Hello,

Our customers build gantries and transfer machines, and their vertical axes must not drop when the power fails. For these we need a three-phase AC servo motor of 1.3 kW with a built-in holding brake and absolute position feedback. We expect to make 30,000 a year.

It runs from our 200 V amplifier, which gives 10.7 A continuously and 28 A at peak. We need 8.34 N m at 1500 rpm, 23.3 N m at peak, hot or cold, and 3000 rpm at most. The brake must hold 20 N m without power and open on 24 V DC. It only holds, as the amplifier does the stopping. Angle and turn count must survive a power cut. The cabinet supplies 5 V, a battery line and an RS-485 pair.

The machines fix the mounting: a 130 mm square flange, a 110 h7 pilot 6 mm high and four 9 mm holes on a 145 mm circle. The shaft is 22 h6, reaches 58 mm from the flange, and has a 6 x 6 x 25 key and an M5 thread in its end. A belt pulley puts 686 N across its tip, and it also sees 343 N along its axis. Bearings should last 20,000 hours at 1500 rpm.

There is 210 mm behind the mounting face, and 115 mm from the axis to the connector mouths. Existing cables need an MS3102 size 18 receptacle with four pins for power, and size 10 bayonets with two pins for the brake and ten for the feedback. One fitter lifts the motor, so keep it under 10.5 kg. Coolant splashes it: IP67 with the plugs on, except at the shaft. The air is at 0 to 40 °C.

We make motors in our own works and aim at a works cost of €200. The budget covers one new press tool for each of the two magnetic cores, and we have nobody to insert windings by hand.

Regards

---

**What a vertical axis asks of the motor**

The motor turns at up to 3000 rpm, but the hard cases are at standstill. The brake must hold 20 N m without current, and the peak of 23.3 N m must come from 28 A when the copper is hot. The pulley's 686 N acts at the tip, 71 mm ahead of the front bearing's middle. Motor, brake and feedback share 210 mm.

**Torque within the length**

I choose a permanent-magnet motor with an 87 mm stator bore and a 50 mm stack. At equal force per rotor area, a 70 mm bore would need 50 × (87/70)² = 77 mm of stack. That makes this motor 218 mm long behind the flange, which is too much.

Twelve slots and ten poles allow one coil on each tooth. With 28 turns of 1.2 mm wire, I estimate 0.97 N m/A cold and 0.90 hot. Rated torque then takes 8.34 / 0.90 = 9.3 A. At 3000 rpm the motor generates 0.97 × 314 / √3 = 176 V between lines, below the amplifier's 200 V.

**Teeth wound in the open**

A one-piece stator with overlapping coils often needs hands to insert and shape them, and its crossed coil ends need more length. I divide the stator into twelve teeth, which a machine winds singly. One die makes them all from 0.5 mm electrical steel. Lanced dimples lock each pack together, and every 100th sheet is pierced instead, which parts it from the next pack.

Glass-filled PPS insulators are moulded for both ends of each tooth. Aramid paper liners are die-cut, creased, and folded shut round the coil. The wound packs are clamped on a mandrel and welded along their joints, which decides how round the bore is. A printed circuit ring joins the coils in star.

**A rotor from one die**

Slots and poles give a cogging period of 360 / 60 = 6°. Two magnet rows 3° apart cancel most of it. The rotor sheet's poles sit 1.5° off its locating tab, so the same pack turned over makes the second row and no second die is needed.

Twenty neodymium magnets are bonded on and bound with aramid tape. Each pulls outward with 0.0145 kg × 0.040 m × 314² = 57 N at top speed. The gap is 0.9 mm over the magnets and 0.6 over the tape.

**An extrusion between two castings**

A cast barrel would need draft, about 1.1 mm a side over 65 mm at 1°, and then more boring. The frame is therefore a sawn aluminium extrusion that brings its ribs and screw lugs with it. It is shrunk on the stator with 0.1 mm. With the frame at 100 °C and the core at 115 °C about 0.015 mm of that is left, so a 4 mm pin also carries the torque.

The brackets are A356 gravity die castings. The flange's 12 mm corners and the connector pedestal are thick, and pressure casting would leave pores there that machining opens. The rear bracket houses the brake too; a separate brake housing would add a casting, a seal and a row of screws. The aluminium housings weigh roughly 1.7 kg. In iron they would weigh about 4.5 kg and take the motor past its limit.

**Bearings under the pulley**

With 130.5 mm between bearings, the front one carries 686 × 201.5 / 130.5 = 1,059 N. A 6206 also takes the 343 N thrust and 90 N from the rear wave washer. That is an equivalent load of about 1.4 kN, and (19.5 / 1.4)³ million turns is about 30,000 hours at 1500 rpm. A circlip and a shoulder hold its inner ring; a housing shoulder and a retainer plate hold its outer ring.

The rear 6203 slides in a ground steel bush, so the shaft can grow. Straight in aluminium, its play would open by about 0.03 mm at 100 °C. The shaft is C45, turned and ground. At the step to the 28 mm seal track it sees 686 × 40 / 1,045 mm³ = 26 MPa in bending. Even three times that at the sharp corner is far below C45's fatigue strength of about 250 MPa.

**Holding without current**

Six springs of about 120 N press an armature on a disc with two friction faces. At a mean radius of 40 mm and a friction of 0.40 they hold 720 × 0.40 × 2 × 0.040 = 23 N m. One face would need 1,250 N for 20 N m, while I estimate that the coil pulls only 890 N across a worn gap of 0.3 mm.

The field cup is forged from soft steel and turned. Armature and end plate are blanked from plate and ground, because the new gap is only 0.2 mm. Ground tube spacers set that gap. The hub is sintered with its teeth, and the lining is hot-pressed round a stamped carrier.

**Reading a shaft that floats**

A sideways shift of 0.01 mm reads as 0.03° at the rim of a 40 mm code disc. A single read head would report that as motion. Two heads on opposite sides are to cancel it, and magnetic latches to count turns on the battery; neither is in the model yet. The board sits on a moulded phenolic base that touches the bracket's warm hub only at three pads. The base has its own screws, so opening the die-cast cover leaves the encoder set.

**Leads and seals**

A junction box under the power receptacle would need more than the 11 mm of height to spare. The pedestal is hollow instead. The four power leads coil once inside it, which lets the receptacle lift clear for soldering. The brake's leads pass a grommet and loop in a pocket of their own. A seven-core harness links the encoder board to its receptacle.

O-rings close both frame joints and both faces of the encoder base, and flat gaskets lie under the connectors. A lip seal runs on the 28 mm collar, and a smaller one keeps brake dust from the encoder.

**Assembly and service**

The wound ring goes into the hot frame along its pin. The rotor, already in the flange bracket, is guided in against the magnets' pull. The rear bracket goes on with 24 V on the brake, while a cone on the hub centres the free disc and the phase leads rise through the pedestal. Receptacles and encoder follow.

The oil seal and the encoder can be reached from outside. To reach the brake, the encoder must first come off and the power leads be unsoldered.

**Check against the brief**

- Mounting, shaft end and receptacles: met, with a 130 mm flange, a 109.98 mm pilot (110 h7 allows 109.965 to 110) 6 mm high and four 9 mm holes on 145 mm; a 22 mm shaft end, to be ground to h6, that reaches 58 mm from the flange, with a 6 × 6 × 25 key and M5 thread; an MS3102 size 18 with four pins, and size 10 bayonets with two and ten.
- Length behind the flange: met, 191 of 210 mm.
- Axis to the highest connector mouth: met, 104 of 115 mm.
- Mass: met, about 9.2 kg against 10.5.
- Rated torque at 10.7 A: met by calculation, at 9.3 A hot. The wire then carries 9.3 / 1.13 = 8.2 A/mm², so the temperature in 40 °C air is to be tested.
- Peak torque: not shown yet. I estimate 25.8 N m cold and 24.0 N m hot at 28 A; both figures lie below current times constant, as the iron starts to saturate. A 48 mm stack would give 23 N m hot and miss the peak by about 1 %; with 50 mm it is 23 × 50 / 48 = 24.0 N m. More turns would cost as much voltage margin as the longer stack, and slot room besides. The 3 % to spare rests on my estimate, so the hot peak is to be worked out with the steel's magnetisation curve, and tested.
- 3000 rpm on 200 V: to be tested; 24 V are left for the winding's own drop, which has still to be calculated from its inductance.
- Bearing life: met by calculation for fatigue, 30,000 hours against 20,000; a grease for about 100 °C must be chosen, and its life is to be tested. Hot, the front bearing's aluminium seat loses its light press fit and the retainer's clamp must stop creep; its grip is to be calculated and tested.
- Holding 20 N m: met by calculation, 23 N m, if the lining keeps 0.40. Below 0.35 a vertical load would slide down, so the lining's friction is to be tested cold and hot before release. Oil or grease would take it well below that and must be kept off the faces in assembly, and every brake is to be bedded in and loaded with 20 N m before dispatch.
- Opening on 24 V: to be tested. I estimate release up to a gap of 0.34 mm, which leaves 0.11 mm for wear after 0.03 mm of making tolerance, and rules out regular stopping. Play in the hub's teeth and between armature and spacers also lets a held shaft turn by up to about 1°.
- Angle and turn count through a power cut: missed as yet. The read heads, the latches, their circuit and the disc's track have still to be worked out, and the model has none of them. They must be settled before boards are ordered, and both readings are then to be tested through a power cut.
- IP67: to be tested.
- Two core dies and no hand-inserted windings: met, with one die for the teeth, one for the rotor, and machine-wound coils.
- Works cost of €200: not costed. Each piece and step must be priced at 30,000 a year before tools are ordered. The shared dies, the extruded frame and the brake housing cast in one with the rear bracket serve it.

design.py (build123d, millimetres) builds the pieces and their assembly, and ends with product, the parts list, where each made piece names the folder of its shop programs. Its other words: bodies: what moves as one, the first standing still; joins: how the copies of a body hold; joints: a tree, each at 0 in the pose drawn; after: joints that move first; stops: copies that meet at the end of a range; springs: their two ends; cables: drawn only; order: each copy with the way it comes from, and how far; show: about six seconds of the product at work; stands: false if it is held, hung or bolted down; mounted: what a wall, door or bench holds; carries: the load of its use; yearly: how many are made in a year; spec: the ratings, loads, sizes and flows of such a product; drives: what moves each axis. Part 1 of 3:

FILE: design.py
"""AC servo motor, 130 mm flange, 1.3 kW, with a 24 V holding brake and an absolute encoder.

Housings, shaft and stations: z runs along the shaft from the flange face to the rear, y toward the connectors.
"""
import functools
import math

from build123d import *


# ---- Common
STOCK, COVER_STOCK = 1, 0.5  # machining stock on gravity and on pressure die castings
DRAFT = 1  # outside faces of castings and mouldings
CORE_DRAFT = 3  # short cores and ribs
LEAD = 0.5  # lead-in chamfer
EDGE_BREAK = 0.3  # on the brackets' cut edges that a hand meets; the programs cut it
CLEAR = {3: 3.4, 4: 4.5, 6: 6.6}  # clearance holes
PITCH = {3: 0.5, 4: 0.7, 5: 0.8, 6: 1.0}
UNDERCUT_W, UNDERCUT_H = 1.3, 0.3  # at shoulders that a sharp edge meets
CORD, GROOVE_W, GROOVE_H = 1.5, 2.0, 1.15  # O-rings and their grooves

# ---- Stations along the axis
FRAME_FRONT, FRAME_REAR = 18.5, 83.5
BARREL_END, FIN_END, NECK_END = 118.5, 147, 157
BASE_END, COVER_FLANGE_END, COVER_END = 166, 171, 191

# ---- Flange: the usual 130 mm servo flange, with M8 bolts on a 145 circle
FLANGE, FLANGE_T, FLANGE_CORNER = 130, 12, 23
FLANGE_PARTING = 9.5  # of the die
PILOT_D, PILOT_H, PILOT_BORE = 109.98, 6, 100  # 110 h7
MOUNT_PCD, MOUNT_D = 145, 9
JACK_M, JACK_ANGLE = 5, 53  # jacking holes beside the mounting holes
NOTCH_W, NOTCH_DEPTH = 13, 7.3
NOSE_D, RECESS_FLOOR = 64, 1
RECESS_RIBS, RECESS_RIB_TOP, RIB_T = 8, -3, 3.4
FLANGE_FLOOR, FLANGE_ROOM_D = 5.5, 114.6
HOUSING_D = 70  # round the front bearing
SEAL_LIP_D, SEAL_FLOOR = 42, 1.3
RELIEF_D, RELIEF_FLOOR = 55, 3  # clears inner ring and circlip

# ---- Frame
FRAME_D = 128
LUG_AT, LUG_W = 33, 11  # two ribs a side, which the brackets continue as lugs
BOLT_AT = (-LUG_AT, 59.5)
BOLT_M, BOLT_WASHER = 6, (6.4, 10, 0.7)
BOLT_L, BOLT_TAP = 25, 16
FLUTES, FLUTE_W, FLUTE_DEPTH = (-3.6, -1.5, 1.5, 3.6), 1, 0.7
SLOT_W, SLOT_PITCH, SLOT_DEPTH = 3.1, 4.7, 8
EXTRUDED_BORE = 120
FRONT_SPIGOT_D, REAR_SPIGOT_D, SPIGOT_L, SPIGOT_PLAY = 121, 122, 5.5, 0.06
SPIGOT_LAND = 1.7  # from the end of a spigot to its groove
FRAME_LEAD = (0.6, 1.6)  # a 20 degree mouth takes the O-rings in
FRONT_RING, REAR_RING = 116, 117  # bores of the O-rings as sold: their grooves stretch them 2.3 %

# ---- Rear bracket
BOLT_LUG_END, FIN_LUG_END = 94, 88
SCALLOP_R, SCALLOP_AT = 12, 73.8  # room for the screw heads and their key
DRUM_D, STEP_L = 117.6, 1.5
FIN_FIRST, FIN_PITCH, FINS, TOP_FINS, FIN_TIP_D, FIN_DRAFT = 36.5, 6.2, 11, 2, 126.4, 0.6
FIN_T = 2.8
NECK_D = 84
EAR_FROM, EAR_TO, EAR_TOP, EAR_SCREW = 15, 27, 44.5, (23, 40.5)
PEDESTAL_W, PEDESTAL_TOP, PEDESTAL_END, PEDESTAL_DRAFT, PEDESTAL_CORNER = 45.6, 81, 142.5, 0.7, 2
POWER_AT = 101
POWER_POCKET, POWER_ARM = 31, 20  # a cross between the four screws, open to the winding; the leads' slack lies in it
LEDGE_AT, LEDGE_TOP, EARTH_AT = 105.5, 64, 110.5  # the earth screw's ledge in that pocket
EARTH_TURN, EARTH_TAB_AT, EARTH_TAB_W, EARTH_TAB_L, TAB_HOLE_D = -120, 5.6, 2, 2.5, 2.5  # a tab in a hole keeps the earth terminal from turning
PLATE_AT, PLATE_L, PLATE_W, PLATE_T, PLATE_HOLES = 130.5, 23, 44, 3, (17, 38)
BRAKE_POCKET, BRAKE_FLOOR, BRAKE_WINDOW_D, BRAKE_WINDOW_AT, BRAKE_LEADS_AT = (17, 34.4, 6.5), 61.5, 8, 129, 127
BRAKE_PLUG_AT = 10.5
ARROW_AT, ARROW_R, ARROW_H = -0.3, 1.9, 0.2  # shows where the brake's plug goes in
SKIRT, SKIRT_T, SKIRT_H, SKIRT_ROOT = (33, 14.6), 1.6, 6, 0.8  # stiffens the brake plate over its gasket
CHANNEL_D, CHANNEL_TOP = 12, 57  # the brake's leads lie in it while the brake slides home
BRAKE_GROMMET = (6, BRAKE_WINDOW_D, 4.5)  # bore, hole, length
REAR_ROOM_D, BRAKE_ROOM_D, ROOM_STEP, REAR_WALL = 115, 109.6, 115, 143
MOUTH_D, MOUTH_END = 117, 91  # turned true to the spigot, as it passes over insulators and connection ring
BOSS_D = 9.5  # under the brake's screws
REAR_HUB_D, REAR_HUB_FACE, REAR_HUB_END = 58, 137, 160
DUST_LIP_D, DUST_FLOOR = 16, 153
REGISTER_D, REGISTER_L, REGISTER_PLAY, NECK_BORE = 75.4, 2, 0.4, 70.4
SMALL_TAP = 7.5  # depth of the M3 threads

# ---- Encoder housing
COVER_D, COVER_EDGE = 77.4, 2
COVER_FLAT = (4, 6.5, 3, 0.5)  # a shallow field in the cover's flange: middle, width, length, depth
COVER_WALL = 2.8
SIGNAL_AT, SIGNAL_OFF, SIGNAL_TOP, SIGNAL_PAD = 179, -17.5, 42, 24.6
SIGNAL_HOLE_D, SIGNAL_TAP, COVER_RIB_W, COVER_RIB_FOOT = 14, 6, 6, 32
BASE_WEB, BASE_WEB_T, BASE_HOLE_D, BASE_RING_D, BASE_LEAD = 3.5, 3, 34, 78, 0.3
POST_PCD, POST_D, POST_PILOT, POSTS = 51, 6.4, 2.5, (30, 150, 270)
BOARD_AT, BOARD_D, BOARD_HOLE_D, BOARD_T, BOARD_SCREW_D = 173.5, 60, 15, 1.6, 3.5
BASE_PCD, BASE_SCREWS, BASE_TAP, BASE_PAD_D = 48, (90, 210, 330), 5.5, 7  # the base has its own screws, so that the encoder stays set with the cover off
DOWELS, DOWEL_D, DOWEL_L, DOWEL_DEPTH = (120, 300), 3, 22, 6  # they stand in the rear bracket, pass the base and locate the board
DOWEL_BASE_D, DOWEL_BOARD_D = 3.2, 3.05
SOCKET_AT = (-13.5, -13)

# ---- Bearings and seals: bore, outside, width
FRONT_BEARING, FRONT_BEARING_AT = (30, 62, 16), 5  # 6206
REAR_BEARING, REAR_BEARING_AT = (17, 40, 12), 137.5  # 6203; it passes the brake's disc and magnet on its way in
OIL_SEAL, DUST_SEAL = (28, 45, 7), (12, 22, 7)  # DIN 3760
WAVE_OD, WAVE_ID, WAVE_T, WAVE_H = 39.6, 33.3, 0.5, 2.2
BUSH_D, FLOAT_PLAY = 46, 0.01  # the rear bearing slides in a steel bush, which stays tight in the bracket to 150 C
RETAINER_D, RETAINER_BORE, RETAINER_T, RETAINER_PCD, RETAINER_BOSS_D = 83, 54, 3, 73, 8
BEARING_NIP = 0.15  # the front bearing stands proud of its seat, so that the retainer clamps it
RETAINER_AT = FRONT_BEARING_AT + FRONT_BEARING[2]
HOUSING_END = RETAINER_AT - BEARING_NIP
WAVE_FLOOR = REAR_BEARING_AT + REAR_BEARING[2] + WAVE_H
BUSH_L = WAVE_FLOOR - REAR_HUB_FACE

# ---- Shaft
SHAFT_D, SHAFT_TIP, COLLAR_AT = 22, -58, -18
KEY, KEY_DEPTH, KEYWAY_L, KEY_ANGLE = (6, 6, 25), 3.5, 28.5, -45  # DIN 6885
TIP_M, TIP_TAP, TAIL_M, TAIL_TAP = 5, 12, 4, 10
JOURNAL_AT, SHOULDER_D, CORE_SEAT_D, WAIST_D, HUB_SEAT_D = 1, 36, 32, 29, 25
TAIL_D, TAIL_AT, SHAFT_END = 10, 162, 168.5
HUB_PIN, HUB_PIN_AT, HUB_PIN_TIP, TAIL_GROOVE_DEPTH = (2, 6), 165.5, 4.2, 1.2  # a pin in a groove clocks the code disc to the poles
FRONT_CLIP = dict(groove=28.6, slot=1.6, t=1.5, lug=5, b=3.5)  # DIN 471 30 x 1.5
HUB_CLIP = dict(groove=23.9, slot=1.3, t=1.2, lug=4.4, b=3)  # DIN 471 25 x 1.2
HUB_KEY, HUB_KEY_DEPTH, HUB_KEYWAY_DEPTH = (8, 7, 18), 4, 3.3  # DIN 6885
KEY_FIT = 0.02  # P9 keyways
SPLINE_W, SPLINE_DEPTH = 3, 1.5  # the groove that clocks the rotor sheets
BEARING_FIT, SLIP, PRESS = 0.01, 0.04, 0.06  # k5 journals and the M6 front seat; sliding and pressed seats

# ---- Stator: 12 slots, 28 turns of 1.2 mm wire a tooth, four coils a phase in series, in star
# 0.27 ohm a phase; 0.97 N m/A cold and 0.90 hot; 25.8 N m at 28 A cold and 24.0 hot; 176 V between the lines at 3000 rpm
STACK_AT, SHEET_T, SHEETS, TEETH = 27, 0.5, 100, 12
STATOR_BORE, SHRINK = 87, 0.1  # tight with the frame at 100 C and the core at 115 C; beyond that the pin and the epoxy in the grooves hold the welded core
STATOR_PIN, STATOR_PIN_TURN, STATOR_PIN_FIT, STATOR_PIN_PLAY = (4, 5), 195, 0.03, 0.1  # under the frame; it runs in a tooth's groove, clocks the stator and bears its torque
WELD_R = 0.8  # a groove along each joint of the yoke takes the laser seam
DIMPLE, TOOTH_DIMPLES = (4, 2, 0.4), [(-7, 57.2), (7, 57.2), (0, 47)]  # lanced interlocks, by which the die presses the sheets into packs
TOOTH_W, YOKE_AT, SHOE_AT, SHOE_W, SHOE_ANGLE, SLOT_CORNER = 12, 54, 45, 19.2, 20, 0.5
TONGUE_AT, TONGUE_R, PEG_AT, PEG_D = 58.4, 1, 55.8, 2
LINER_T, LINER_R, LINER_GAP, LINER_OVERLAP = 0.25, 0.25, 0.01, 3  # the liner is folded shut round its side of the coil
LINER_LAP, LINER_PLAY = 1.8, 0.4  # it runs on past the stack, for 2 mm of creepage from wire to iron
BRIDGE_H, BRIDGE_R, CHEEK_H, CHEEK_T, OUTER_CHEEK_W, INNER_CHEEK_W = 3, 1.5, 11, 1.4, 22, 21
FOOT_W, FOOT_END, PEG_L = 8, 57.4, 2
COIL_FROM, COIL_ROWS, ROW_H, COIL_BUILD, ROW_STEP = 45.6, 6, 1.3, 5.4, 0.35
WIRE_D, COIL_ENDS = 1.2, (46.8, 52.4)
RING_D, RING_BORE, RING_HOLE_D = 114, 66, 1.5
PHASE_PADS, PHASE_PAD_R, PHASE_HOLE_D = (7, 0, -7), 54.3, 2.1  # U, V, W: degrees from the top, outside the brake's rim
STACK_L = SHEETS * SHEET_T
LINER_L = STACK_L + 2 * LINER_LAP
STACK_END = STACK_AT + STACK_L
STATOR_D = REAR_SPIGOT_D + SHRINK
RING_AT = STACK_END + CHEEK_H
TOOTH_TURNS = [360 / TEETH * (k + 0.5) for k in range(TEETH)]  # a slot lies at the top, under the phase leads

# ---- Rotor: 10 poles in two rows, half a cogging period apart
POLES, SKEW, ROTOR_D, NIB_D, TAB_PLAY = 10, 3, 85.2, 80.8, 0.1
MAGNET_AT, MAGNET_W, MAGNET_CROWN, BAND_T = 38, 21, 21, 0.3
ROTOR_DIMPLE_PITCH = 40
BALANCE_D, BALANCE_T, LOCK_RING_D, LOCK_RING_L = 82, 2, 42, 6
ROW_L = STACK_L / 2
CORE_SEAT_AT, CORE_SEAT_END = STACK_AT - BALANCE_T, STACK_END + BALANCE_T + LOCK_RING_L

# ---- Brake: 6 springs of 120 N on two faces at a mean radius of 40 mm: 23 N m at the lining's least friction of 0.4, and 19.6 at 0.34
# At 24 V and 110 C the coil gives 440 ampere-turns: it pulls 890 N across 0.3, and lifts the springs up to a gap of 0.34
# Ground and turned faces hold the new gap within 0.03, which leaves 0.11 for wear
BRAKE_D, BRAKE_BORE, CUP_L, CUP_BACK, CUP_SEAT_L, CUP_PLAY = 106, 42, 27, 136, 3, 0.1
CUP_D, CUP_REGISTER_L = 105.5, 6
SLEEVE, RUBBER_FIT = (3, 4), 0.2  # round the coil's leads; oversize of rubber in its hole
COIL_GROOVE, COIL_DEPTH, POTTING_T, LEAD_HOLE_D = (60, 88), 20.5, 0.5, SLEEVE[1] - RUBBER_FIT
BOBBIN_T, BOBBIN_PLAY, BOBBIN_ROOT = 1, 0.5, 0.5
WINDING_D = 85  # over the brake coil's wrap of tape; the leads' splices lie on it
GATE_FLAT = 1  # on both cheeks of the bobbin: the leads pass over it on the way in, and the gate's stub stays inside the rim
BRAKE_GAP, ARMATURE_T, ARMATURE_BORE, END_PLATE_T, END_PLATE_BORE = 0.2, 5.8, 43, 3.8, 54
CARRIER_D, CARRIER_T, LINING_T, LINING_D, LINING_BORE = 84.4, 2, 1.5, 87, 73
ANCHORS, ANCHOR_PCD, ANCHOR_D = 12, 76, 2.2  # holes that key the lining to its carrier
BRAKE_PCD, SPACER_PCD, SPACER_D, SPACER_BORE, GUIDE_W, HEAD_NOTCH_W = 97, 95, 7, 4.2, 7.4, 9
SPRING_ANGLES, SPACER_ANGLES, FIXING_ANGLES = range(15, 360, 60), (45, 165, 285), (105, 225, 345)
SPRING_D, SPRING_WIRE, SPRING_COILS, SPRING_FREE, POCKET_D, POCKET_DEPTH = 6.7, 1.3, 8.5, 22.8, 7, 17
BRAKE_TAP, SPACER_TAP, BRAKE_WASHER = 7.9, 11.5, (4.1, 7, 1.2)
SPLINE_MODULE, SPLINE_TEETH, SPLINE_ANGLE, BACKLASH = 2, 22, 30, 0.2  # involute, with a flat root
HUB_AT, HUB_L, HUB_TEETH_L, HUB_BOSS_D = 96, 20, 5.7, 38
HUB_PILOT_D, HUB_PILOT_L, HUB_CONE_L, HUB_TEETH_LEAD = 40.8, 1.5, 3, 0.8  # cone and pilot centre the disc before the teeth reach it
CUP_AT = CUP_BACK - CUP_L
DISC_T = CARRIER_T + 2 * LINING_T
SPACER_L = DISC_T + ARMATURE_T + BRAKE_GAP
DISC_AT = CUP_AT - SPACER_L
ARMATURE_AT, END_PLATE_AT = DISC_AT + DISC_T, DISC_AT - END_PLATE_T
SPRING_L = POCKET_DEPTH + BRAKE_GAP
BOBBIN_L, BOBBIN_BORE, BOBBIN_D = COIL_DEPTH - POTTING_T, COIL_GROOVE[0] + BOBBIN_PLAY, COIL_GROOVE[1] - 2 * POTTING_T

# ---- Encoder wheel: two heads read it from opposite sides, and their mean cancels run-out and the rear bearing's play
WHEEL_HUB_D, WHEEL_FLANGE_D, WHEEL_FLANGE_T, WHEEL_HUB_L = 20, 22, 2, 9
CODE_DISC, CODE_DISC_PLAY = (15, 40, 1), 0.2  # centred under a microscope before the glue sets
TURN_MAGNET, MAGNET_SEAT = (8, 12, 3), (12.1, 1)  # magnetised in its seat, in line with the hub's pin
SHIM = (4, 8, 0.5)  # DIN 988, chosen from 0.1 to 1 to set the heads' gap to 1.6
CODE_DISC_AT = TAIL_AT + WHEEL_HUB_L - CODE_DISC[2]

# ---- Receptacles
GASKET_T, GASKET_FREE, WASHER_T = 0.5, 0.6, 0.8
EARTH_PALM_T, EARTH_WASHER = 0.8, (4.1, 7.6, 0.9)
EARTH_BARREL, EARTH_BARREL_AT, EARTH_BARREL_UP = (2.3, 3.9, 4.8), 6.6, 2  # bore, outside, length
POWER_LEAD_D, BRAKE_LEAD_D, BRAKE_LOOP_R = 2.1, 1.4, 5.5  # ETFE leads, 600 V
POWER_FLANGE, POWER_FLANGE_T, POWER_HOLES, POWER_MOUTH = 35, 3, 27, 104  # MIL-DTL-5015, shell 18
POWER_THREAD_D, POWER_SHELL_D, POWER_BORE, POWER_PIN_PITCH, POWER_TAILS = 28.6, 26.6, 24, 6.8, 10
SIGNAL_FLANGE, SIGNAL_FLANGE_T, SIGNAL_HOLES = 24, 2.5, 18  # CM10, shell 10
BAYONET_D, BAYONET_BORE, BAYONET_LUG_D, BAYONET_FOOT_D, BAYONET_H, BAYONET_BACK_D, BAYONET_TAILS = 13.4, 11.8, 15, 16.5, 9, 12, 8
BAYONET_LUG_H = 2.5
SIGNAL_PINS = [(2.4 * (k - (n - 1) / 2), y) for y, n in ((2.1, 3), (0, 4), (-2.1, 3)) for k in range(n)]
BRAKE_PINS = [(0, 2.2), (0, -2.2)]
POWER_PIN_D, SMALL_PIN_D, SMALL_PIN_H, PIN_FIT = 2.4, 1, 8.5, 0.01
CONTACT_COLLAR = (1.8, 1, 2.4)  # across, long, middle
PIN_COLLAR = (4.4, 0.8)  # the insert rises round each power pin
CUP_SLEEVE = (2.3, 3.2, 6.5)  # shrunk over each solder cup
PLATE_SEAL_T, PLATE_RECESS, PLATE_SEAL_CUT = 1, 0.75, 7.2


def slope(height, angle=DRAFT):
    return height * math.tan(math.radians(angle))


def polar(radius, angle):
    return radius * math.cos(math.radians(angle)), radius * math.sin(math.radians(angle))


def four(x, y):
    """A place on the top side, and the same on the other three."""
    return [(x, y), (-y, x), (-x, -y), (y, -x)]


def corners(x, y):
    return [(a * x / 2, b * y / 2) for a in (-1, 1) for b in (-1, 1)]


def outline(points, plane=Plane.XY):
    """A sketch through (x, y) points; a third number rounds that corner."""
    with BuildSketch(plane) as sketch:
        Polygon(*[p[:2] for p in points], align=None)
        for x, y, radius in (p for p in points if len(p) == 3):
            fillet(sketch.vertices().sort_by_distance((x, y, 0))[0], radius)
    return sketch.sketch


def section(*points):
    """A half section through (radius, z) points, to be revolved."""
    return outline(points, Plane.XZ)


def annulus(outside, bore, z=0):
    with BuildSketch(Plane.XY.offset(z)) as sketch:
        Circle(outside / 2)
        Circle(bore / 2, mode=Mode.SUBTRACT)
    return sketch.sketch


def top_plane(y, z, x=0):
    """Looks down on the connectors' side; its x runs along the shaft."""
    return Plane((x, y, z), x_dir=(0, 0, 1), z_dir=(0, 1, 0))


@functools.cache
def tapped(m, depth):
    """A blind thread going down from z = 0, with the core hole and its point below."""
    core, drilled = (m - PITCH[m]) / 2, drill_depth(m, depth)
    with BuildPart() as hole:
        revolve(section((0, 0), (m / 2, 0), (m / 2, -depth), (core, -depth), (core, -drilled), (0, -drilled - slope(core, 20))), Axis.Z)
    return hole.part


def drill_depth(m, depth):
    return depth + 2 * PITCH[m]


def lugs(z, at):
    """One of the two ribs of each side, at full size."""
    with BuildSketch(Plane.XY.offset(z)) as sketch:
        with PolarLocations(0, 4):
            with Locations((at, FLANGE / 2)):
                Rectangle(LUG_W, 2 * LUG_W, align=(Align.CENTER, Align.MAX))
    return sketch.sketch


def ears(z, less=0):
    """The four screw lugs of the encoder's housing."""
    with BuildSketch(Plane.XY.offset(z)) as sketch:
        with PolarLocations(0, 4):
            with Locations(((EAR_FROM + EAR_TO) / 2, EAR_TOP - less)):
                RectangleRounded(EAR_TO - EAR_FROM - 2 * less, 1.4 * (EAR_TO - EAR_FROM), 1, align=(Align.CENTER, Align.MAX))
    return sketch.sketch


def spigot_profile(face, d, way):
    """A bracket's face and spigot with its O-ring groove, from the rim to the spigot's end."""
    r, end = (d - SPIGOT_PLAY) / 2, face + way * SPIGOT_L
    near, far, root = end - way * (SPIGOT_LAND + GROOVE_W), end - way * SPIGOT_LAND, d / 2 - GROOVE_H
    return [(FLANGE * 0.7, face), (r, face), (r, near), (root, near), (root, far), (r, far), (r, end - way * LEAD), (r - LEAD, end)]


# ================================================================ Housings
@functools.cache
def flange_casting():
    front, face, end = -PILOT_H - STOCK, FRAME_FRONT + STOCK, FRAME_FRONT + SPIGOT_L + STOCK
    pilot, spigot, rim = PILOT_D / 2 + STOCK, FRONT_SPIGOT_D / 2 + STOCK, FRAME_D / 2
    lip, seat, top = SEAL_LIP_D / 2 - STOCK, FRONT_BEARING[1] / 2 - STOCK, RETAINER_AT + STOCK
    lean = slope(RECESS_FLOOR - front, CORE_DRAFT)
    with BuildPart() as part:
        with BuildSketch(Plane.XY.offset(FLANGE_PARTING)) as plate:
            RectangleRounded(FLANGE, FLANGE, FLANGE_CORNER)
        extrude(plate.sketch, -FLANGE_PARTING - STOCK, taper=DRAFT)
        extrude(plate.sketch, FLANGE_T - FLANGE_PARTING, taper=DRAFT)
        for at in (-LUG_AT, LUG_AT):
            extrude(lugs(FLANGE_PARTING, at), face - FLANGE_PARTING, taper=DRAFT)
        revolve(section((0, front), (pilot, front), (pilot + slope(PILOT_H, 2), -STOCK), (rim, 0), (rim + slope(face - FLANGE_PARTING), FLANGE_PARTING),
                        (rim, face), (spigot + slope(SPIGOT_L, 2), face), (spigot, end), (0, end)), Axis.Z)
        # the recess in the pilot, and the room for the coil ends
        revolve(section((NOSE_D / 2, front), (PILOT_BORE / 2, front), (PILOT_BORE / 2 - lean, RECESS_FLOOR, 2), (NOSE_D / 2 + lean, RECESS_FLOOR, 2)), Axis.Z, mode=Mode.SUBTRACT)
        revolve(section((0, end), (0, top), (HOUSING_D / 2, top), (HOUSING_D / 2 + slope(top - FLANGE_FLOOR, 2.5), FLANGE_FLOOR, 1.5),
                        (FLANGE_ROOM_D / 2 - slope(end - FLANGE_FLOOR, 2.5), FLANGE_FLOOR, 2), (FLANGE_ROOM_D / 2, end)), Axis.Z, mode=Mode.SUBTRACT)
        with BuildSketch(Plane.XY.offset(RECESS_FLOOR + 1)):
            with PolarLocations((NOSE_D + PILOT_BORE) / 4, RECESS_RIBS, 180 / RECESS_RIBS):
                Rectangle((PILOT_BORE - NOSE_D) / 2 + 2, RIB_T)
        extrude(amount=RECESS_RIB_TOP - RECESS_FLOOR - 1, taper=CORE_DRAFT)
        with BuildSketch(Plane.XY.offset(FLANGE_FLOOR - 1)):  # bosses for the retainer's screws
            with PolarLocations(RETAINER_PCD / 2, 4, 45):
                Circle(RETAINER_BOSS_D / 2 + slope(top - FLANGE_FLOOR, 2))
        extrude(amount=top - FLANGE_FLOOR + 1, taper=2)
        with BuildSketch(Plane.XY.offset(FLANGE_FLOOR - 1)):  # inner ribs
            with PolarLocations((HOUSING_D + FLANGE_ROOM_D) / 4, RECESS_RIBS):
                Rectangle((FLANGE_ROOM_D - HOUSING_D) / 2 + 2, RIB_T)
        extrude(amount=FLANGE_T - FLANGE_FLOOR + 1, taper=CORE_DRAFT)
        # the bore is cored from the rear; the nose stays shut, and carries the feeder
        revolve(section((0, SEAL_FLOOR + STOCK), (lip - 0.1, SEAL_FLOOR + STOCK), (lip, RELIEF_FLOOR + STOCK),
                        (RELIEF_D / 2 - STOCK - 0.1, RELIEF_FLOOR + STOCK), (RELIEF_D / 2 - STOCK, FRONT_BEARING_AT + STOCK),
                        (seat - slope(FRONT_BEARING[2], 1.5), FRONT_BEARING_AT + STOCK), (seat + 0.1, top), (0, top)), Axis.Z, mode=Mode.SUBTRACT)
        # notches for the screw heads
        with BuildSketch(Plane.XY.offset(-STOCK)):
            with PolarLocations(0, 4):
                with Locations((BOLT_AT[0], BOLT_AT[1] + NOTCH_W / 2)):
                    SlotCenterToCenter(NOTCH_W, NOTCH_W + slope(NOTCH_DEPTH, CORE_DRAFT), rotation=90)
        extrude(amount=NOTCH_DEPTH + STOCK, taper=CORE_DRAFT, mode=Mode.SUBTRACT)
    return part.part


def flange_bore():
    """Seal seat, lip, relief and bearing seat, from the front to the rear."""
    seal, seat = OIL_SEAL[1] / 2, (FRONT_BEARING[1] - BEARING_FIT) / 2
    return [(seal + LEAD, -PILOT_H), (seal, -PILOT_H + 2 * LEAD), (seal, SEAL_FLOOR), (SEAL_LIP_D / 2, SEAL_FLOOR), (SEAL_LIP_D / 2, RELIEF_FLOOR), (RELIEF_D / 2, RELIEF_FLOOR),
            (RELIEF_D / 2, FRONT_BEARING_AT), (seat, FRONT_BEARING_AT), (seat, HOUSING_END - LEAD), (seat + LEAD, HOUSING_END)]


def make_flange_bracket():
    end, far, inside = FRAME_FRONT + SPIGOT_L, FLANGE * 0.7, RETAINER_D / 2 + 2
    with BuildPart() as part:
        add(flange_casting())
        revolve(section((0, -PILOT_H), (PILOT_D / 2 - LEAD, -PILOT_H), (PILOT_D / 2, -PILOT_H + LEAD), (PILOT_D / 2, 0), (far, 0), (far, -2 * PILOT_H), (0, -2 * PILOT_H)), Axis.Z, mode=Mode.SUBTRACT)
        revolve(section(*spigot_profile(FRAME_FRONT, FRONT_SPIGOT_D, 1), (inside, end), (inside, HOUSING_END), (0, HOUSING_END), (0, end + 2), (far, end + 2)), Axis.Z, mode=Mode.SUBTRACT)
        revolve(section((0, -PILOT_H), *flange_bore(), (0, HOUSING_END)), Axis.Z, mode=Mode.SUBTRACT)
        with PolarLocations(MOUNT_PCD / 2, 4, 45):
            Hole(MOUNT_D / 2)
        with PolarLocations(MOUNT_PCD / 2, 4, JACK_ANGLE):
            Hole(JACK_M / 2)
        with Locations(*four(*BOLT_AT)):
            Hole(CLEAR[BOLT_M] / 2)
        with Locations((0, 0, HOUSING_END)), PolarLocations(RETAINER_PCD / 2, 4, 45):
            add(tapped(3, SMALL_TAP + 1), mode=Mode.SUBTRACT)
    return part.part


def frame_profile():
    """The extruded section: on each side a fluted rib for the screws and a rib of three fins."""
    with BuildSketch() as profile:
        Circle(FRAME_D / 2)
        for at in (-LUG_AT, LUG_AT):
            add(lugs(0, at))
        fillet([v for v in profile.vertices() if max(abs(v.X), abs(v.Y)) > FLANGE / 2 - 0.01], 0.5)
        fillet([v for v in profile.vertices() if abs(math.hypot(v.X, v.Y) - FRAME_D / 2) < 0.01 and min(abs(v.X), abs(v.Y)) > 1], 0.8)
        with PolarLocations(0, 4):
            with Locations(*[(flute - LUG_AT, FLANGE / 2) for flute in FLUTES]):
                SlotOverall(2 * FLUTE_DEPTH, FLUTE_W, rotation=90, mode=Mode.SUBTRACT)
            with Locations((LUG_AT, FLANGE / 2)), GridLocations(SLOT_PITCH, 0, 2, 1):
                SlotOverall(2 * SLOT_DEPTH, SLOT_W, rotation=90, mode=Mode.SUBTRACT)
        Circle(EXTRUDED_BORE / 2, mode=Mode.SUBTRACT)
    return profile.sketch


def frame_bore():
    """From the front to the rear; the stator stops on the step."""
    front, rear = FRONT_SPIGOT_D / 2, REAR_SPIGOT_D / 2
    relief = [(rear + UNDERCUT_H, STACK_AT), (rear + UNDERCUT_H, STACK_AT + UNDERCUT_W), (rear, STACK_AT + 2 * UNDERCUT_W)]
    wide, long = FRAME_LEAD
    return [(front + wide, FRAME_FRONT), (front, FRAME_FRONT + long), (front, STACK_AT), *relief, (rear, FRAME_REAR - long), (rear + wide, FRAME_REAR)]


def stator_pin_plane():
    """On the frame's outside, looking outward."""
    return Plane(Rot(0, 0, STATOR_PIN_TURN) * top_plane(FRAME_D / 2, STACK_END - ROW_L / 2).location)


def make_frame():
    with BuildPart() as part:
        extrude(Pos(0, 0, FRAME_FRONT) * frame_profile(), FRAME_REAR - FRAME_FRONT, dir=(0, 0, 1))
        revolve(section((0, FRAME_FRONT), *frame_bore(), (0, FRAME_REAR)), Axis.Z, mode=Mode.SUBTRACT)
        for z, tilt in ((FRAME_FRONT, 180), (FRAME_REAR, 0)):
            with Locations(*[Location((x, y, z), (tilt, 0, 0)) for x, y in four(*BOLT_AT)]):
                add(tapped(BOLT_M, BOLT_TAP), mode=Mode.SUBTRACT)
        with BuildSketch(stator_pin_plane()):
            Circle((STATOR_PIN[0] - STATOR_PIN_FIT) / 2)
        extrude(amount=-STATOR_PIN[1], mode=Mode.SUBTRACT)
    return part.part


@functools.cache
def rear_room():
    """What the die's core leaves inside the rear bracket, before bosses and ribs."""
    front, seat, ledge = FRAME_REAR - SPIGOT_L - STOCK, BUSH_D / 2 - STOCK, CUP_BACK - CUP_SEAT_L
    hub, floor, cup = REAR_HUB_D / 2, WAVE_FLOOR - STOCK, BRAKE_D / 2 - STOCK
    with BuildPart() as room:
        revolve(section((0, front), (REAR_ROOM_D / 2, front), (REAR_ROOM_D / 2 - slope(ROOM_STEP - front, 1.5), ROOM_STEP, 2), (BRAKE_ROOM_D / 2, ROOM_STEP + 2, 2),
                        (BRAKE_ROOM_D / 2 - slope(ledge - ROOM_STEP - 2, 2), ledge), (cup, ledge), (cup - slope(REAR_WALL - ledge, 2.5), REAR_WALL, 1.5),
                        (hub, REAR_WALL, 1.5), (hub - slope(REAR_WALL - REAR_HUB_FACE, CORE_DRAFT), REAR_HUB_FACE - STOCK), (seat + 0.1, REAR_HUB_FACE - STOCK),
                        (seat - slope(floor - REAR_HUB_FACE, 1.5), floor), (0, floor)), Axis.Z)
        with BuildSketch(Plane.XY.offset(POWER_AT)):
            with Locations((0, CHANNEL_TOP)):
                Circle(CHANNEL_D / 2, align=(Align.CENTER, Align.MAX))
        extrude(amount=ledge - POWER_AT, taper=1.5)
    return room.part


@functools.cache
def pedestal_pockets():
    """The two pockets under the receptacles, which slides form; the front one goes through, but for a ledge."""
    top, through = PEDESTAL_TOP + 2 * STOCK, BRAKE_D / 2
    with BuildPart() as pockets:
        with BuildSketch(top_plane(top, POWER_AT)) as cross:
            Rectangle(POWER_POCKET, POWER_ARM)
            Rectangle(POWER_ARM, POWER_POCKET)
            fillet(cross.vertices(), 2.6)
        extrude(amount=through - top, taper=2.5)
        extrude(outline([(LEDGE_TOP, LEDGE_AT, 1), (LEDGE_TOP, PLATE_AT), (through - 1, PLATE_AT), (through - 1, LEDGE_AT - slope(LEDGE_TOP - through + 1, 2.5))], Plane.YZ),
                POWER_POCKET, both=True, mode=Mode.SUBTRACT)
        with BuildSketch(top_plane(top, PLATE_AT)):
            RectangleRounded(*BRAKE_POCKET)
        extrude(amount=BRAKE_FLOOR - top, taper=2.5)
        fillet(pockets.edges().filter_by(Plane.XZ).filter_by_position(Axis.Y, BRAKE_FLOOR - 0.01, BRAKE_FLOOR + 0.01), 1.2)
    return pockets.part


def fins():
    """Cooling fins on three sides, and two beside the pedestal: blocks with round-bottomed slots."""
    start, tip, gap = BARREL_END - 1, FIN_TIP_D / 2, FIN_PITCH - FIN_T
    sides = [(Rot(0, 0, 90 * side), FINS if side else TOP_FINS) for side in range(4)]
    with BuildPart() as comb:
        with BuildSketch(Plane.XY.offset(start)):
            for side, count in sides:
                with Locations(side * Pos(FIN_FIRST + FIN_T / 2, FLANGE / 2)):
                    Rectangle(count * FIN_PITCH - gap, 23, align=Align.MAX)
        extrude(amount=FIN_END - start, taper=FIN_DRAFT)
        revolve(section((0, start), (tip, start), (tip - slope(FIN_END - start, FIN_DRAFT), FIN_END, 1.5), (0, FIN_END)), Axis.Z, mode=Mode.INTERSECT)
        with BuildSketch(Plane.XY.offset(start)):
            for side, count in sides:
                for x in (FIN_FIRST - (k + 0.5) * FIN_PITCH for k in range(count - 1)):
                    with Locations(side * Pos(x, math.sqrt(((DRUM_D + gap) / 2 + 0.15) ** 2 - x * x) + gap)):
                        SlotCenterToCenter(2 * gap, gap, rotation=90)
        extrude(amount=FIN_END - start, taper=-FIN_DRAFT, mode=Mode.SUBTRACT)
    return comb.part


@functools.cache
def rear_casting():
    face, front, spigot = FRAME_REAR - STOCK, FRAME_REAR - SPIGOT_L - STOCK, REAR_SPIGOT_D / 2 + STOCK
    rim, drum, neck, neck_end = FRAME_D / 2, DRUM_D / 2, NECK_D / 2, NECK_END + STOCK
    register, register_end, end = REGISTER_D / 2 + STOCK, NECK_END + REGISTER_L + STOCK, REAR_HUB_END + STOCK
    hub = REAR_HUB_D / 2  # its end stays shut, and carries the feeder
    with BuildPart() as part:
        revolve(section((0, front), (spigot, front), (spigot + slope(SPIGOT_L, 2), face), (rim, face), (rim - slope(BARREL_END - face), BARREL_END, 0.8),
                        (drum, BARREL_END + STEP_L), (drum - slope(FIN_END - BARREL_END), FIN_END, 0.8), (neck + slope(neck_end - FIN_END, 1.5), FIN_END, 1),
                        (neck, neck_end), (register + 0.1, neck_end), (register, register_end), (NECK_BORE / 2, register_end),
                        (NECK_BORE / 2 - slope(register_end - FIN_END, CORE_DRAFT), FIN_END, 1.5), (hub, FIN_END, 1.5),
                        (hub - slope(end - FIN_END, CORE_DRAFT), end), (0, end)), Axis.Z)
        add(fins())
        with BuildSketch(Plane.XY.offset(BOLT_LUG_END)):
            with PolarLocations(SCALLOP_AT, 4, math.degrees(math.atan2(BOLT_AT[1], BOLT_AT[0]))):
                Circle(SCALLOP_R)
        extrude(amount=FIN_END - BOLT_LUG_END, taper=-DRAFT, mode=Mode.SUBTRACT)
        extrude(lugs(face, -LUG_AT), BOLT_LUG_END - face, taper=1.5)
        extrude(lugs(face, LUG_AT), FIN_LUG_END - face, taper=1.5)
        add(pedestal())
        add(neck_ears())
        add(rear_room(), mode=Mode.SUBTRACT)
        add(pedestal_pockets(), mode=Mode.SUBTRACT)
        with BuildSketch(Plane.XY.offset(REAR_WALL + 1)):  # bosses for the brake
            with PolarLocations(BRAKE_PCD / 2 + 1.25, 3, FIXING_ANGLES[0]):
                SlotCenterToCenter(2.5, BOSS_D)
        extrude(amount=CUP_BACK - STOCK - REAR_WALL - 1, taper=CORE_DRAFT)
        with BuildSketch(Plane.XY.offset(REAR_WALL + 1)):  # ribs to the bearing's hub
            with PolarLocations((REAR_HUB_D + BRAKE_D) / 4, 6, FIXING_ANGLES[0]):
                Rectangle((BRAKE_D - REAR_HUB_D) / 2 + 3, RIB_T)
        extrude(amount=REAR_HUB_FACE + 1 - REAR_WALL - 1, taper=CORE_DRAFT)
    return part.part


def pedestal():
    face = FRAME_REAR - STOCK
    with BuildPart() as part:
        with BuildSketch(Plane.XY.offset(face)):
            with Locations((0, PEDESTAL_TOP + STOCK + slope(PEDESTAL_END - face, PEDESTAL_DRAFT))):
                Rectangle(PEDESTAL_W, PEDESTAL_TOP / 2, align=(Align.CENTER, Align.MAX))
        extrude(amount=PEDESTAL_END - face, taper=PEDESTAL_DRAFT)
        fillet(part.edges().group_by(Axis.Z)[-1].filter_by(Axis.Y), PEDESTAL_CORNER)
    return part.part


def neck_ears():
    with BuildPart() as part:
        extrude(ears(FIN_END - 1, -slope(NECK_END - FIN_END, 1.5)), NECK_END + STOCK - FIN_END + 1, taper=1.5)
        Cylinder(NECK_D / 2 - 2, 2 * COVER_END, mode=Mode.SUBTRACT)
    return part.part


def rear_bore():
    """The mouth, the brake's seat and the bearing bush's seat, from the front to the rear."""
    front, mouth, cup, seat, ledge = FRAME_REAR - SPIGOT_L, MOUTH_D / 2, BRAKE_D / 2, BUSH_D / 2, CUP_BACK - CUP_SEAT_L
    return ([(mouth + LEAD, front), (mouth, front + LEAD), (mouth, MOUTH_END), (mouth - 2, MOUTH_END + 3)],
            [(cup + LEAD, ledge), (cup, ledge + LEAD), (cup, CUP_BACK), (REAR_HUB_D / 2 + 2, CUP_BACK)],
            [(seat + LEAD, REAR_HUB_FACE), (seat, REAR_HUB_FACE + 2 * LEAD), (seat, WAVE_FLOOR), (DUST_LIP_D / 2, WAVE_FLOOR)])


def dust_bore():
    seal = DUST_SEAL[1] / 2
    return [(DUST_LIP_D / 2, DUST_FLOOR), (seal, DUST_FLOOR), (seal, REAR_HUB_END - 2 * LEAD), (seal + LEAD, REAR_HUB_END)]


def register_profile(face, way):
    """A joint face of the encoder's housing and its spigot, from the rim to the spigot's end."""
    r, end = (REGISTER_D - REGISTER_PLAY) / 2, face + way * REGISTER_L
    return [(NECK_D * 0.66, face), (r, face), (r, end - way * LEAD), (r - LEAD, end)]


POWER_SCREWS = [(POWER_AT + a, b) for a, b in corners(POWER_HOLES, POWER_HOLES)]
PLATE_SCREWS = [(PLATE_AT + a, b) for a, b in corners(*PLATE_HOLES)]
SIGNAL_SCREWS = [(SIGNAL_AT + a, SIGNAL_OFF + b) for a, b in corners(SIGNAL_HOLES, SIGNAL_HOLES)]
BASE_PLACES, DOWEL_PLACES = ([polar(BASE_PCD / 2, a) for a in angles] for angles in (BASE_SCREWS, DOWELS))


def make_rear_bracket():
    front, far, (mouth, brake, bearing) = FRAME_REAR - SPIGOT_L, FLANGE * 0.7, rear_bore()
    with BuildPart() as part:
        add(rear_casting())
        revolve(section(*spigot_profile(FRAME_REAR, REAR_SPIGOT_D, -1), (0, front), (0, front - 2), (far, front - 2)), Axis.Z, mode=Mode.SUBTRACT)
        revolve(section((0, front), *mouth, (0, mouth[-1][1])), Axis.Z, mode=Mode.SUBTRACT)
        revolve(section((0, brake[0][1]), *brake, (brake[-1][0], REAR_HUB_FACE), *bearing, *dust_bore(), (REAR_HUB_D / 2, REAR_HUB_END),
                        (REAR_HUB_D / 2, NECK_END + REGISTER_L), *register_profile(NECK_END, 1)[::-1], (NECK_D * 0.66, BASE_END), (0, BASE_END)), Axis.Z, mode=Mode.SUBTRACT)
        with BuildSketch(top_plane(PEDESTAL_TOP, POWER_AT)):
            Rectangle(FLANGE, FLANGE)
        extrude(amount=5, mode=Mode.SUBTRACT)
        with BuildSketch(Plane.XY.offset(FRAME_REAR)):
            with Locations(*four(*BOLT_AT)):
                Circle(CLEAR[BOLT_M] / 2)
        extrude(amount=BOLT_LUG_END - FRAME_REAR, mode=Mode.SUBTRACT)
        with Locations(*[Location((*polar(BRAKE_PCD / 2, a), CUP_BACK), (180, 0, 0)) for a in FIXING_ANGLES]):
            add(tapped(4, BRAKE_TAP), mode=Mode.SUBTRACT)
        with Locations(*[(x, y, NECK_END) for x, y in four(*EAR_SCREW)]):
            add(tapped(3, SMALL_TAP - 1), mode=Mode.SUBTRACT)
        with Locations(*[top_plane(PEDESTAL_TOP, z, x) for z, x in POWER_SCREWS + PLATE_SCREWS]):
            add(tapped(3, SMALL_TAP), mode=Mode.SUBTRACT)
        with Locations(*[(x, y, REAR_HUB_END) for x, y in BASE_PLACES]):
            add(tapped(3, BASE_TAP), mode=Mode.SUBTRACT)
        with Locations(*[(x, y, REAR_HUB_END) for x, y in DOWEL_PLACES]):
            Cylinder((DOWEL_D - PIN_FIT) / 2, DOWEL_DEPTH + LEAD, align=(Align.CENTER, Align.CENTER, Align.MAX), mode=Mode.SUBTRACT)
        for z, d in ((EARTH_AT, 4), (BRAKE_WINDOW_AT, BRAKE_WINDOW_D)):  # the earth screw's thread, and the window for the brake's leads
            with BuildSketch(top_plane(PEDESTAL_TOP, z)):
                Circle(d / 2)
            extrude(amount=BRAKE_D / 2 - PEDESTAL_TOP, mode=Mode.SUBTRACT)
        with BuildSketch(top_plane(LEDGE_TOP, EARTH_AT, EARTH_TAB_AT)):
            Circle(TAB_HOLE_D / 2)
        extrude(amount=-EARTH_TAB_L - LEAD, mode=Mode.SUBTRACT)
    return part.part


def make_bearing_bush():
    with BuildPart() as part:
        extrude(annulus(BUSH_D + PRESS, REAR_BEARING[1] + FLOAT_PLAY), BUSH_L)
        chamfer(part.edges().filter_by(GeomType.CIRCLE), LEAD)
    return part.part

def make_encoder_base():
    """A resin ring that keeps the motor's heat from the encoder and carries its board."""
    height, web_top, posts = BASE_END - NECK_END, BASE_WEB + BASE_WEB_T, BOARD_AT - NECK_END
    rim, bore, mouth, groove = NECK_D / 2, REGISTER_D / 2, REGISTER_D / 2 + slope(BASE_WEB), (BASE_RING_D + CORD) / 2
    with BuildPart() as part:
        extrude(ears(0), height, taper=DRAFT)
        Cylinder(rim - 2, 4 * height, mode=Mode.SUBTRACT)
        revolve(section((mouth, BASE_LEAD), (mouth + BASE_LEAD, 0), (rim, 0), (rim - slope(height), height), (mouth + BASE_LEAD, height), (mouth, height - BASE_LEAD),
                        (bore, web_top, 0.5), (BASE_HOLE_D / 2 + slope(BASE_WEB_T), web_top), (BASE_HOLE_D / 2, BASE_WEB), (bore, BASE_WEB, 0.5)), Axis.Z)
        for z, way in ((0, 1), (height, -1)):  # O-ring grooves
            half = GROOVE_W / 2
            revolve(section((groove - half - 0.05, z), (groove + half + 0.05, z), (groove + half, z + way * GROOVE_H), (groove - half, z + way * GROOVE_H)), Axis.Z, mode=Mode.SUBTRACT)
        with BuildSketch(Plane.XY.offset(web_top)):
            with Locations(*[polar(POST_PCD / 2, a) for a in POSTS]):
                Circle(POST_D / 2 + slope(posts - web_top))
        extrude(amount=posts - web_top, taper=DRAFT)
        with BuildSketch(Plane.XY.offset(posts)):
            with Locations(*[polar(POST_PCD / 2, a) for a in POSTS]):
                Circle(POST_PILOT / 2)
        extrude(amount=web_top - posts, taper=DRAFT / 2, mode=Mode.SUBTRACT)
        with Locations(*[(*polar(POST_PCD / 2, a), posts) for a in POSTS]):  # lead-ins, so that the screws do not chip the posts
            Cone(POST_PILOT / 2 - 0.1, BOARD_SCREW_D / 2, 2 * LEAD, align=(Align.CENTER, Align.CENTER, Align.MAX), mode=Mode.SUBTRACT)
        with BuildSketch(Plane.XY.offset(height)):
            with Locations(*four(*EAR_SCREW)):
                Circle(CLEAR[3] / 2 + slope(height))
        extrude(amount=-height, taper=DRAFT, mode=Mode.SUBTRACT)
        with BuildSketch(Plane.XY.offset(BASE_WEB)):  # only these pads touch the bracket's warm hub
            with Locations(*BASE_PLACES):
                Circle(BASE_PAD_D / 2)
        extrude(amount=REAR_HUB_END - NECK_END - BASE_WEB)
        for places, d in ((BASE_PLACES, CLEAR[3]), (DOWEL_PLACES, DOWEL_BASE_D)):
            with BuildSketch(Plane.XY.offset(web_top)):
                with Locations(*places):
                    Circle(d / 2 + slope(BASE_WEB_T))
            extrude(amount=REAR_HUB_END - NECK_END - web_top, taper=DRAFT, mode=Mode.SUBTRACT)
    return part.part


@functools.cache
def cover_room():
    front, floor, r = BASE_END - REGISTER_L - COVER_STOCK, COVER_END - COVER_WALL, COVER_D / 2 - COVER_WALL
    with BuildPart() as room:
        revolve(section((0, front), (r, front), (r - slope(floor - front, 1.8), floor, 1.5), (0, floor)), Axis.Z)
        with BuildSketch(Plane.XY.offset(floor + 1)):  # a rib takes the receptacle's inner screws
            with Locations((SIGNAL_OFF + SIGNAL_HOLES / 2, COVER_RIB_FOOT - 1.2)):
                RectangleRounded(COVER_RIB_W + 2, 2 * COVER_RIB_W, 2, align=(Align.CENTER, Align.MIN))
        extrude(amount=front - floor - 1, taper=1.8, mode=Mode.SUBTRACT)
    return room.part


@functools.cache
def cover_window():
    top = SIGNAL_TOP + 4 * COVER_STOCK
    with BuildPart() as window:
        with BuildSketch(top_plane(top, SIGNAL_AT, SIGNAL_OFF)):
            Circle(SIGNAL_HOLE_D / 2)
        extrude(amount=-SIGNAL_PAD, taper=2)
    return window.part


@functools.cache
def cover_casting():
    face, front, register = BASE_END - COVER_STOCK, BASE_END - REGISTER_L - COVER_STOCK, REGISTER_D / 2 + COVER_STOCK
    with BuildPart() as part:
        extrude(ears(face), COVER_FLANGE_END - face, taper=2)
        revolve(section((0, front), (register, front), (register + 0.1, face), (NECK_D / 2, face), (NECK_D / 2 - slope(COVER_FLANGE_END - face, 2), COVER_FLANGE_END, 0.5),
                        (COVER_D / 2, COVER_FLANGE_END), (COVER_D / 2 - slope(COVER_END - COVER_FLANGE_END), COVER_END, COVER_EDGE), (0, COVER_END)), Axis.Z)
        with BuildSketch(Plane.XY.offset(face)):
            with Locations((SIGNAL_OFF, SIGNAL_TOP + 0.3 + slope(COVER_END - face))):
                Rectangle(SIGNAL_PAD + slope(COVER_END - face), SIGNAL_PAD, align=(Align.CENTER, Align.MAX))
        extrude(amount=COVER_END - face, taper=DRAFT)
        middle, wide, long, deep = COVER_FLAT
        with BuildSketch(Plane.XY.offset(COVER_FLANGE_END - long)):
            with PolarLocations(NECK_D / 2 - deep, 1, 90 - math.degrees(middle / (NECK_D / 2))):
                Rectangle(2 * deep, wide, align=(Align.MIN, Align.CENTER))
        extrude(amount=long, taper=-2, mode=Mode.SUBTRACT)
        add(cover_window(), mode=Mode.SUBTRACT)
        add(cover_room(), mode=Mode.SUBTRACT)
    return part.part


def make_encoder_cover():
    front = BASE_END - REGISTER_L
    with BuildPart() as part:
        add(cover_casting())
        revolve(section(*register_profile(BASE_END, -1), (0, front), (0, front - 2), (NECK_D * 0.66, front - 2)), Axis.Z, mode=Mode.SUBTRACT)
        with BuildSketch(top_plane(SIGNAL_TOP, SIGNAL_AT, SIGNAL_OFF)):
            Rectangle(2 * SIGNAL_PAD, SIGNAL_PAD + 4)
        extrude(amount=5, mode=Mode.SUBTRACT)
        with Locations(*four(*EAR_SCREW)):
            Hole(CLEAR[3] / 2, COVER_END)
        with Locations(*[top_plane(SIGNAL_TOP, z, x) for z, x in SIGNAL_SCREWS]):
            add(tapped(3, SIGNAL_TAP), mode=Mode.SUBTRACT)
    return part.part


def plate_seal_outline(grow=0):
    """Clears the four screws, so that the plate's corners bear on metal."""
    x, y, cut = PLATE_L / 2 - 1 + grow, PLATE_W / 2 - 1 + grow, PLATE_SEAL_CUT
    half = [(x, cut - y, 2), (x, y - cut, 2), (x - cut, y, 2), (cut - x, y, 2)]
    return half + [(-a, -b, r) for a, b, r in half]


def make_brake_plate():
    """Moulded in one with the bayonet shell and insert of the brake's receptacle, round its two contacts: shell 10, for CM10 plugs."""
    with BuildPart() as part:
        with BuildSketch():
            RectangleRounded(PLATE_L, PLATE_W, 2)
            with Locations(*corners(*PLATE_HOLES)):
                Circle(CLEAR[3] / 2, mode=Mode.SUBTRACT)
        extrude(amount=PLATE_T)
        extrude(outline(plate_seal_outline(0.1)), PLATE_RECESS, dir=(0, 0, 1), mode=Mode.SUBTRACT)  # for the gasket
        for less, lean, mode in ((0, DRAFT, Mode.ADD), (2 * SKIRT_T, -DRAFT, Mode.SUBTRACT)):
            with BuildSketch(Plane.XY.offset(PLATE_RECESS)):
                SlotOverall(*[size - less for size in SKIRT], rotation=90)
            extrude(amount=-SKIRT_H - PLATE_RECESS, taper=lean, mode=mode)
        roots = part.edges().filter_by_position(Axis.Z, PLATE_RECESS - 0.01, PLATE_RECESS + 0.01)
        fillet([edge for edge in roots if abs(edge.center().X) < SKIRT[1] / 2 + 0.01 and abs(edge.center().Y) < SKIRT[0] / 2 + 0.01], SKIRT_ROOT)
        with BuildSketch(Plane.XY.offset(PLATE_T)):
            with Locations((0, ARROW_AT)):
                RegularPolygon(ARROW_R, 3, rotation=-90)
        extrude(amount=ARROW_H)
        with Locations((0, BRAKE_PLUG_AT)):
            add(bayonet(PLATE_T, PLATE_T))
        add(brake_contacts(), mode=Mode.SUBTRACT)
    return part.part


def brake_contacts():
    return [Pos(x, BRAKE_PLUG_AT + y) * make_brake_contact() for x, y in BRAKE_PINS]


def plate_seal_window():
    with BuildSketch() as window:
        SlotOverall(*[size + 2 * SKIRT_ROOT for size in SKIRT], rotation=90)
    return window.sketch


def make_plate_gasket():
    with BuildPart() as part:
        extrude(outline(plate_seal_outline()), PLATE_SEAL_T, dir=(0, 0, 1))
        extrude(plate_seal_window(), PLATE_SEAL_T, dir=(0, 0, 1), mode=Mode.SUBTRACT)
    return part.part


def make_bearing_retainer():
    with BuildPart() as part:
        extrude(annulus(RETAINER_D, RETAINER_BORE), RETAINER_T)
        with Locations((0, 0, RETAINER_T)), PolarLocations(RETAINER_PCD / 2, 4, 45):
            CounterSinkHole(CLEAR[3] / 2, 2.24 * 3 / 2, counter_sink_angle=90)  # ISO 10642
    return part.part


# ================================================================ Stator
def stator_sheet_outline():
    """One tooth, pointing down the y axis, with its piece of the yoke: a tongue on the left, a groove on the right."""
    half, shoe = 180 / TEETH, SHOE_AT - slope((SHOE_W - TOOTH_W) / 2, SHOE_ANGLE)
    right = [(SHOE_W / 2, MAGNET_AT), (SHOE_W / 2, shoe, SLOT_CORNER), (TOOTH_W / 2, SHOE_AT, SLOT_CORNER), (TOOTH_W / 2, YOKE_AT, SLOT_CORNER),
             (slope(YOKE_AT, half), YOKE_AT), polar(FLANGE / 2, 90 - half)]
    with BuildSketch() as sheet:
        add(outline(right + [(-p[0], *p[1:]) for p in right[::-1]]))
        add(annulus(STATOR_D, STATOR_BORE), mode=Mode.INTERSECT)
        with Locations(polar(TONGUE_AT, 90 + half)):
            Circle(TONGUE_R)
        with Locations(polar(TONGUE_AT, 90 - half)):
            Circle(TONGUE_R + 0.02, mode=Mode.SUBTRACT)
        with Locations(*[polar(STATOR_D / 2, 90 + side * half) for side in (-1, 1)]):
            Circle(WELD_R, mode=Mode.SUBTRACT)
        with Locations((0, FRAME_D / 2 - STATOR_PIN[1] - STATOR_PIN_PLAY)):
            RectangleRounded(STATOR_PIN[0] + STATOR_PIN_PLAY, STATOR_PIN[1], 0.25, align=(Align.CENTER, Align.MIN), mode=Mode.SUBTRACT)
    return sheet.sketch


def lamination(shape, dimples, last):
    """Its dimples sit tight in those of the next sheet. The last sheet of a pack has slots instead, and parts it from the next pack."""
    long, wide, high = DIMPLE
    with BuildPart() as dimple:
        extrude(outline([(-long / 2, 0), (long / 2, 0), (long / 2 - high, high), (high - long / 2, high)], Plane.XZ), wide / 2, both=True)
    with BuildPart() as part:
        extrude(shape, SHEET_T, dir=(0, 0, 1))
        with Locations(*dimples):
            if last:
                Box(long, wide, 4 * SHEET_T, mode=Mode.SUBTRACT)
            else:
                add(Pos(0, 0, SHEET_T) * dimple.part)
                add(dimple.part, mode=Mode.SUBTRACT)
    return part.part


def make_stator_sheet(last=False):
    with BuildPart() as part:
        add(lamination(stator_sheet_outline(), TOOTH_DIMPLES, last))
        with Locations((0, PEG_AT)):
            Hole(PEG_D / 2)  # for the die's pilot, and then the insulator's peg
    return part.part


def make_stator_end_sheet():
    return make_stator_sheet(last=True)


def liner_rebates():
    """Room under the inner cheek for the ends of both liners."""
    with BuildPart() as rebates:
        with Locations(*[(side * (TOOTH_W - TAB_PLAY), SHOE_AT) for side in (-1, 1)]):
            Box(TOOTH_W, 4 * CHEEK_T, LINER_LAP + LINER_PLAY, align=(Align.CENTER, Align.CENTER, Align.MIN))
    return rebates.part


def make_tooth_insulator():
    """Sits on an end of the tooth: a bridge for the wire between two cheeks."""
    outer, inner, wide = YOKE_AT + TAB_PLAY, COIL_FROM - 0.05, TOOTH_W - 2 * TAB_PLAY
    with BuildPart() as part:
        with BuildSketch(Plane.XZ.offset(CHEEK_T / 2 - inner)) as bridge:
            Rectangle(wide, BRIDGE_H, align=(Align.CENTER, Align.MIN))
            fillet(bridge.vertices().group_by(Axis.Y)[-1], BRIDGE_R)
        extrude(amount=inner - outer - CHEEK_T)
        with BuildSketch():
            with Locations((0, outer + CHEEK_T / 2)):
                RectangleRounded(OUTER_CHEEK_W, CHEEK_T, 0.4)
            with Locations((0, inner - CHEEK_T / 2)):
                RectangleRounded(INNER_CHEEK_W, CHEEK_T, 0.4)
        extrude(amount=CHEEK_H, taper=DRAFT)
        add(liner_rebates(), mode=Mode.SUBTRACT)
        with BuildSketch():
            with Locations((0, FOOT_END)):
                RectangleRounded(FOOT_W, FOOT_END - outer - CHEEK_T / 2, 0.5, align=(Align.CENTER, Align.MAX))
        extrude(amount=CHEEK_T, taper=DRAFT)
        with Locations((0, PEG_AT)):
            Cone(PEG_D / 2 - 0.1, PEG_D / 2 - 0.03, PEG_L, align=(Align.CENTER, Align.CENTER, Align.MAX))
    return part.part


def liner_path():
    """The middle of the paper: up the slot's centre line, back along the yoke, down the tooth, out along the shoe, and up again inside the first flap."""
    half, lean, mid = LINER_T / 2, 180 / TEETH, (TOOTH_W + LINER_T) / 2
    foot = SHOE_AT + slope(half, (90 - SHOE_ANGLE) / 2)

    def flap(layer, y):
        return slope(y, lean) - (half + LINER_GAP + layer * (LINER_T + LINER_GAP)) / polar(1, lean)[0], y

    def on_shoe(layer):
        return flap(layer, (foot + slope(mid - flap(layer, 0)[0], SHOE_ANGLE)) / (1 + slope(slope(1, lean), SHOE_ANGLE)))

    low = on_shoe(1)
    return [flap(0, low[1] + LINER_R), flap(0, YOKE_AT - half), (mid, YOKE_AT - half), (mid, foot), low, flap(1, low[1] + LINER_OVERLAP)]


def make_slot_liner():
    with BuildPart() as part:
        with BuildSketch():
            with BuildLine():
                FilletPolyline(*liner_path(), radius=LINER_R + LINER_T / 2)
            trace(line_width=LINER_T)
        extrude(amount=LINER_L / 2, both=True)
    return part.part


def make_stator_coil():
    """Rows of wire that widen toward the yoke; both ends stand up to the connection ring."""
    wide, long = TOOTH_W + 2 * LINER_T, STACK_L + 2 * BRIDGE_H
    with BuildPart() as part:
        for row in range(COIL_ROWS):
            build = COIL_BUILD + row * ROW_STEP
            with BuildSketch(Plane.XZ.offset(-COIL_FROM - row * ROW_H)):
                RectangleRounded(wide + 2 * build, long + 2 * build, BRIDGE_R + build)
            extrude(amount=-ROW_H)
        with BuildSketch(Plane.XZ):
            RectangleRounded(wide, long, BRIDGE_R)
        extrude(amount=-FLANGE, mode=Mode.SUBTRACT)
        with BuildSketch(Plane.XY.offset(long / 2 + 1)):
            with Locations(*[(0, y) for y in COIL_ENDS]):
                Circle(WIRE_D / 2)
        extrude(amount=CHEEK_H - BRIDGE_H + BOARD_T)
    return part.part


def make_connection_ring():
    with BuildPart() as part:
        extrude(annulus(RING_D, RING_BORE), BOARD_T)
        for radius in COIL_ENDS:
            with PolarLocations(radius, TEETH, 90 + TOOTH_TURNS[0]):
                Hole(RING_HOLE_D / 2)
        with Locations(*[polar(PHASE_PAD_R, 90 + a) for a in PHASE_PADS]):
            Hole(PHASE_HOLE_D / 2)
    return part.part
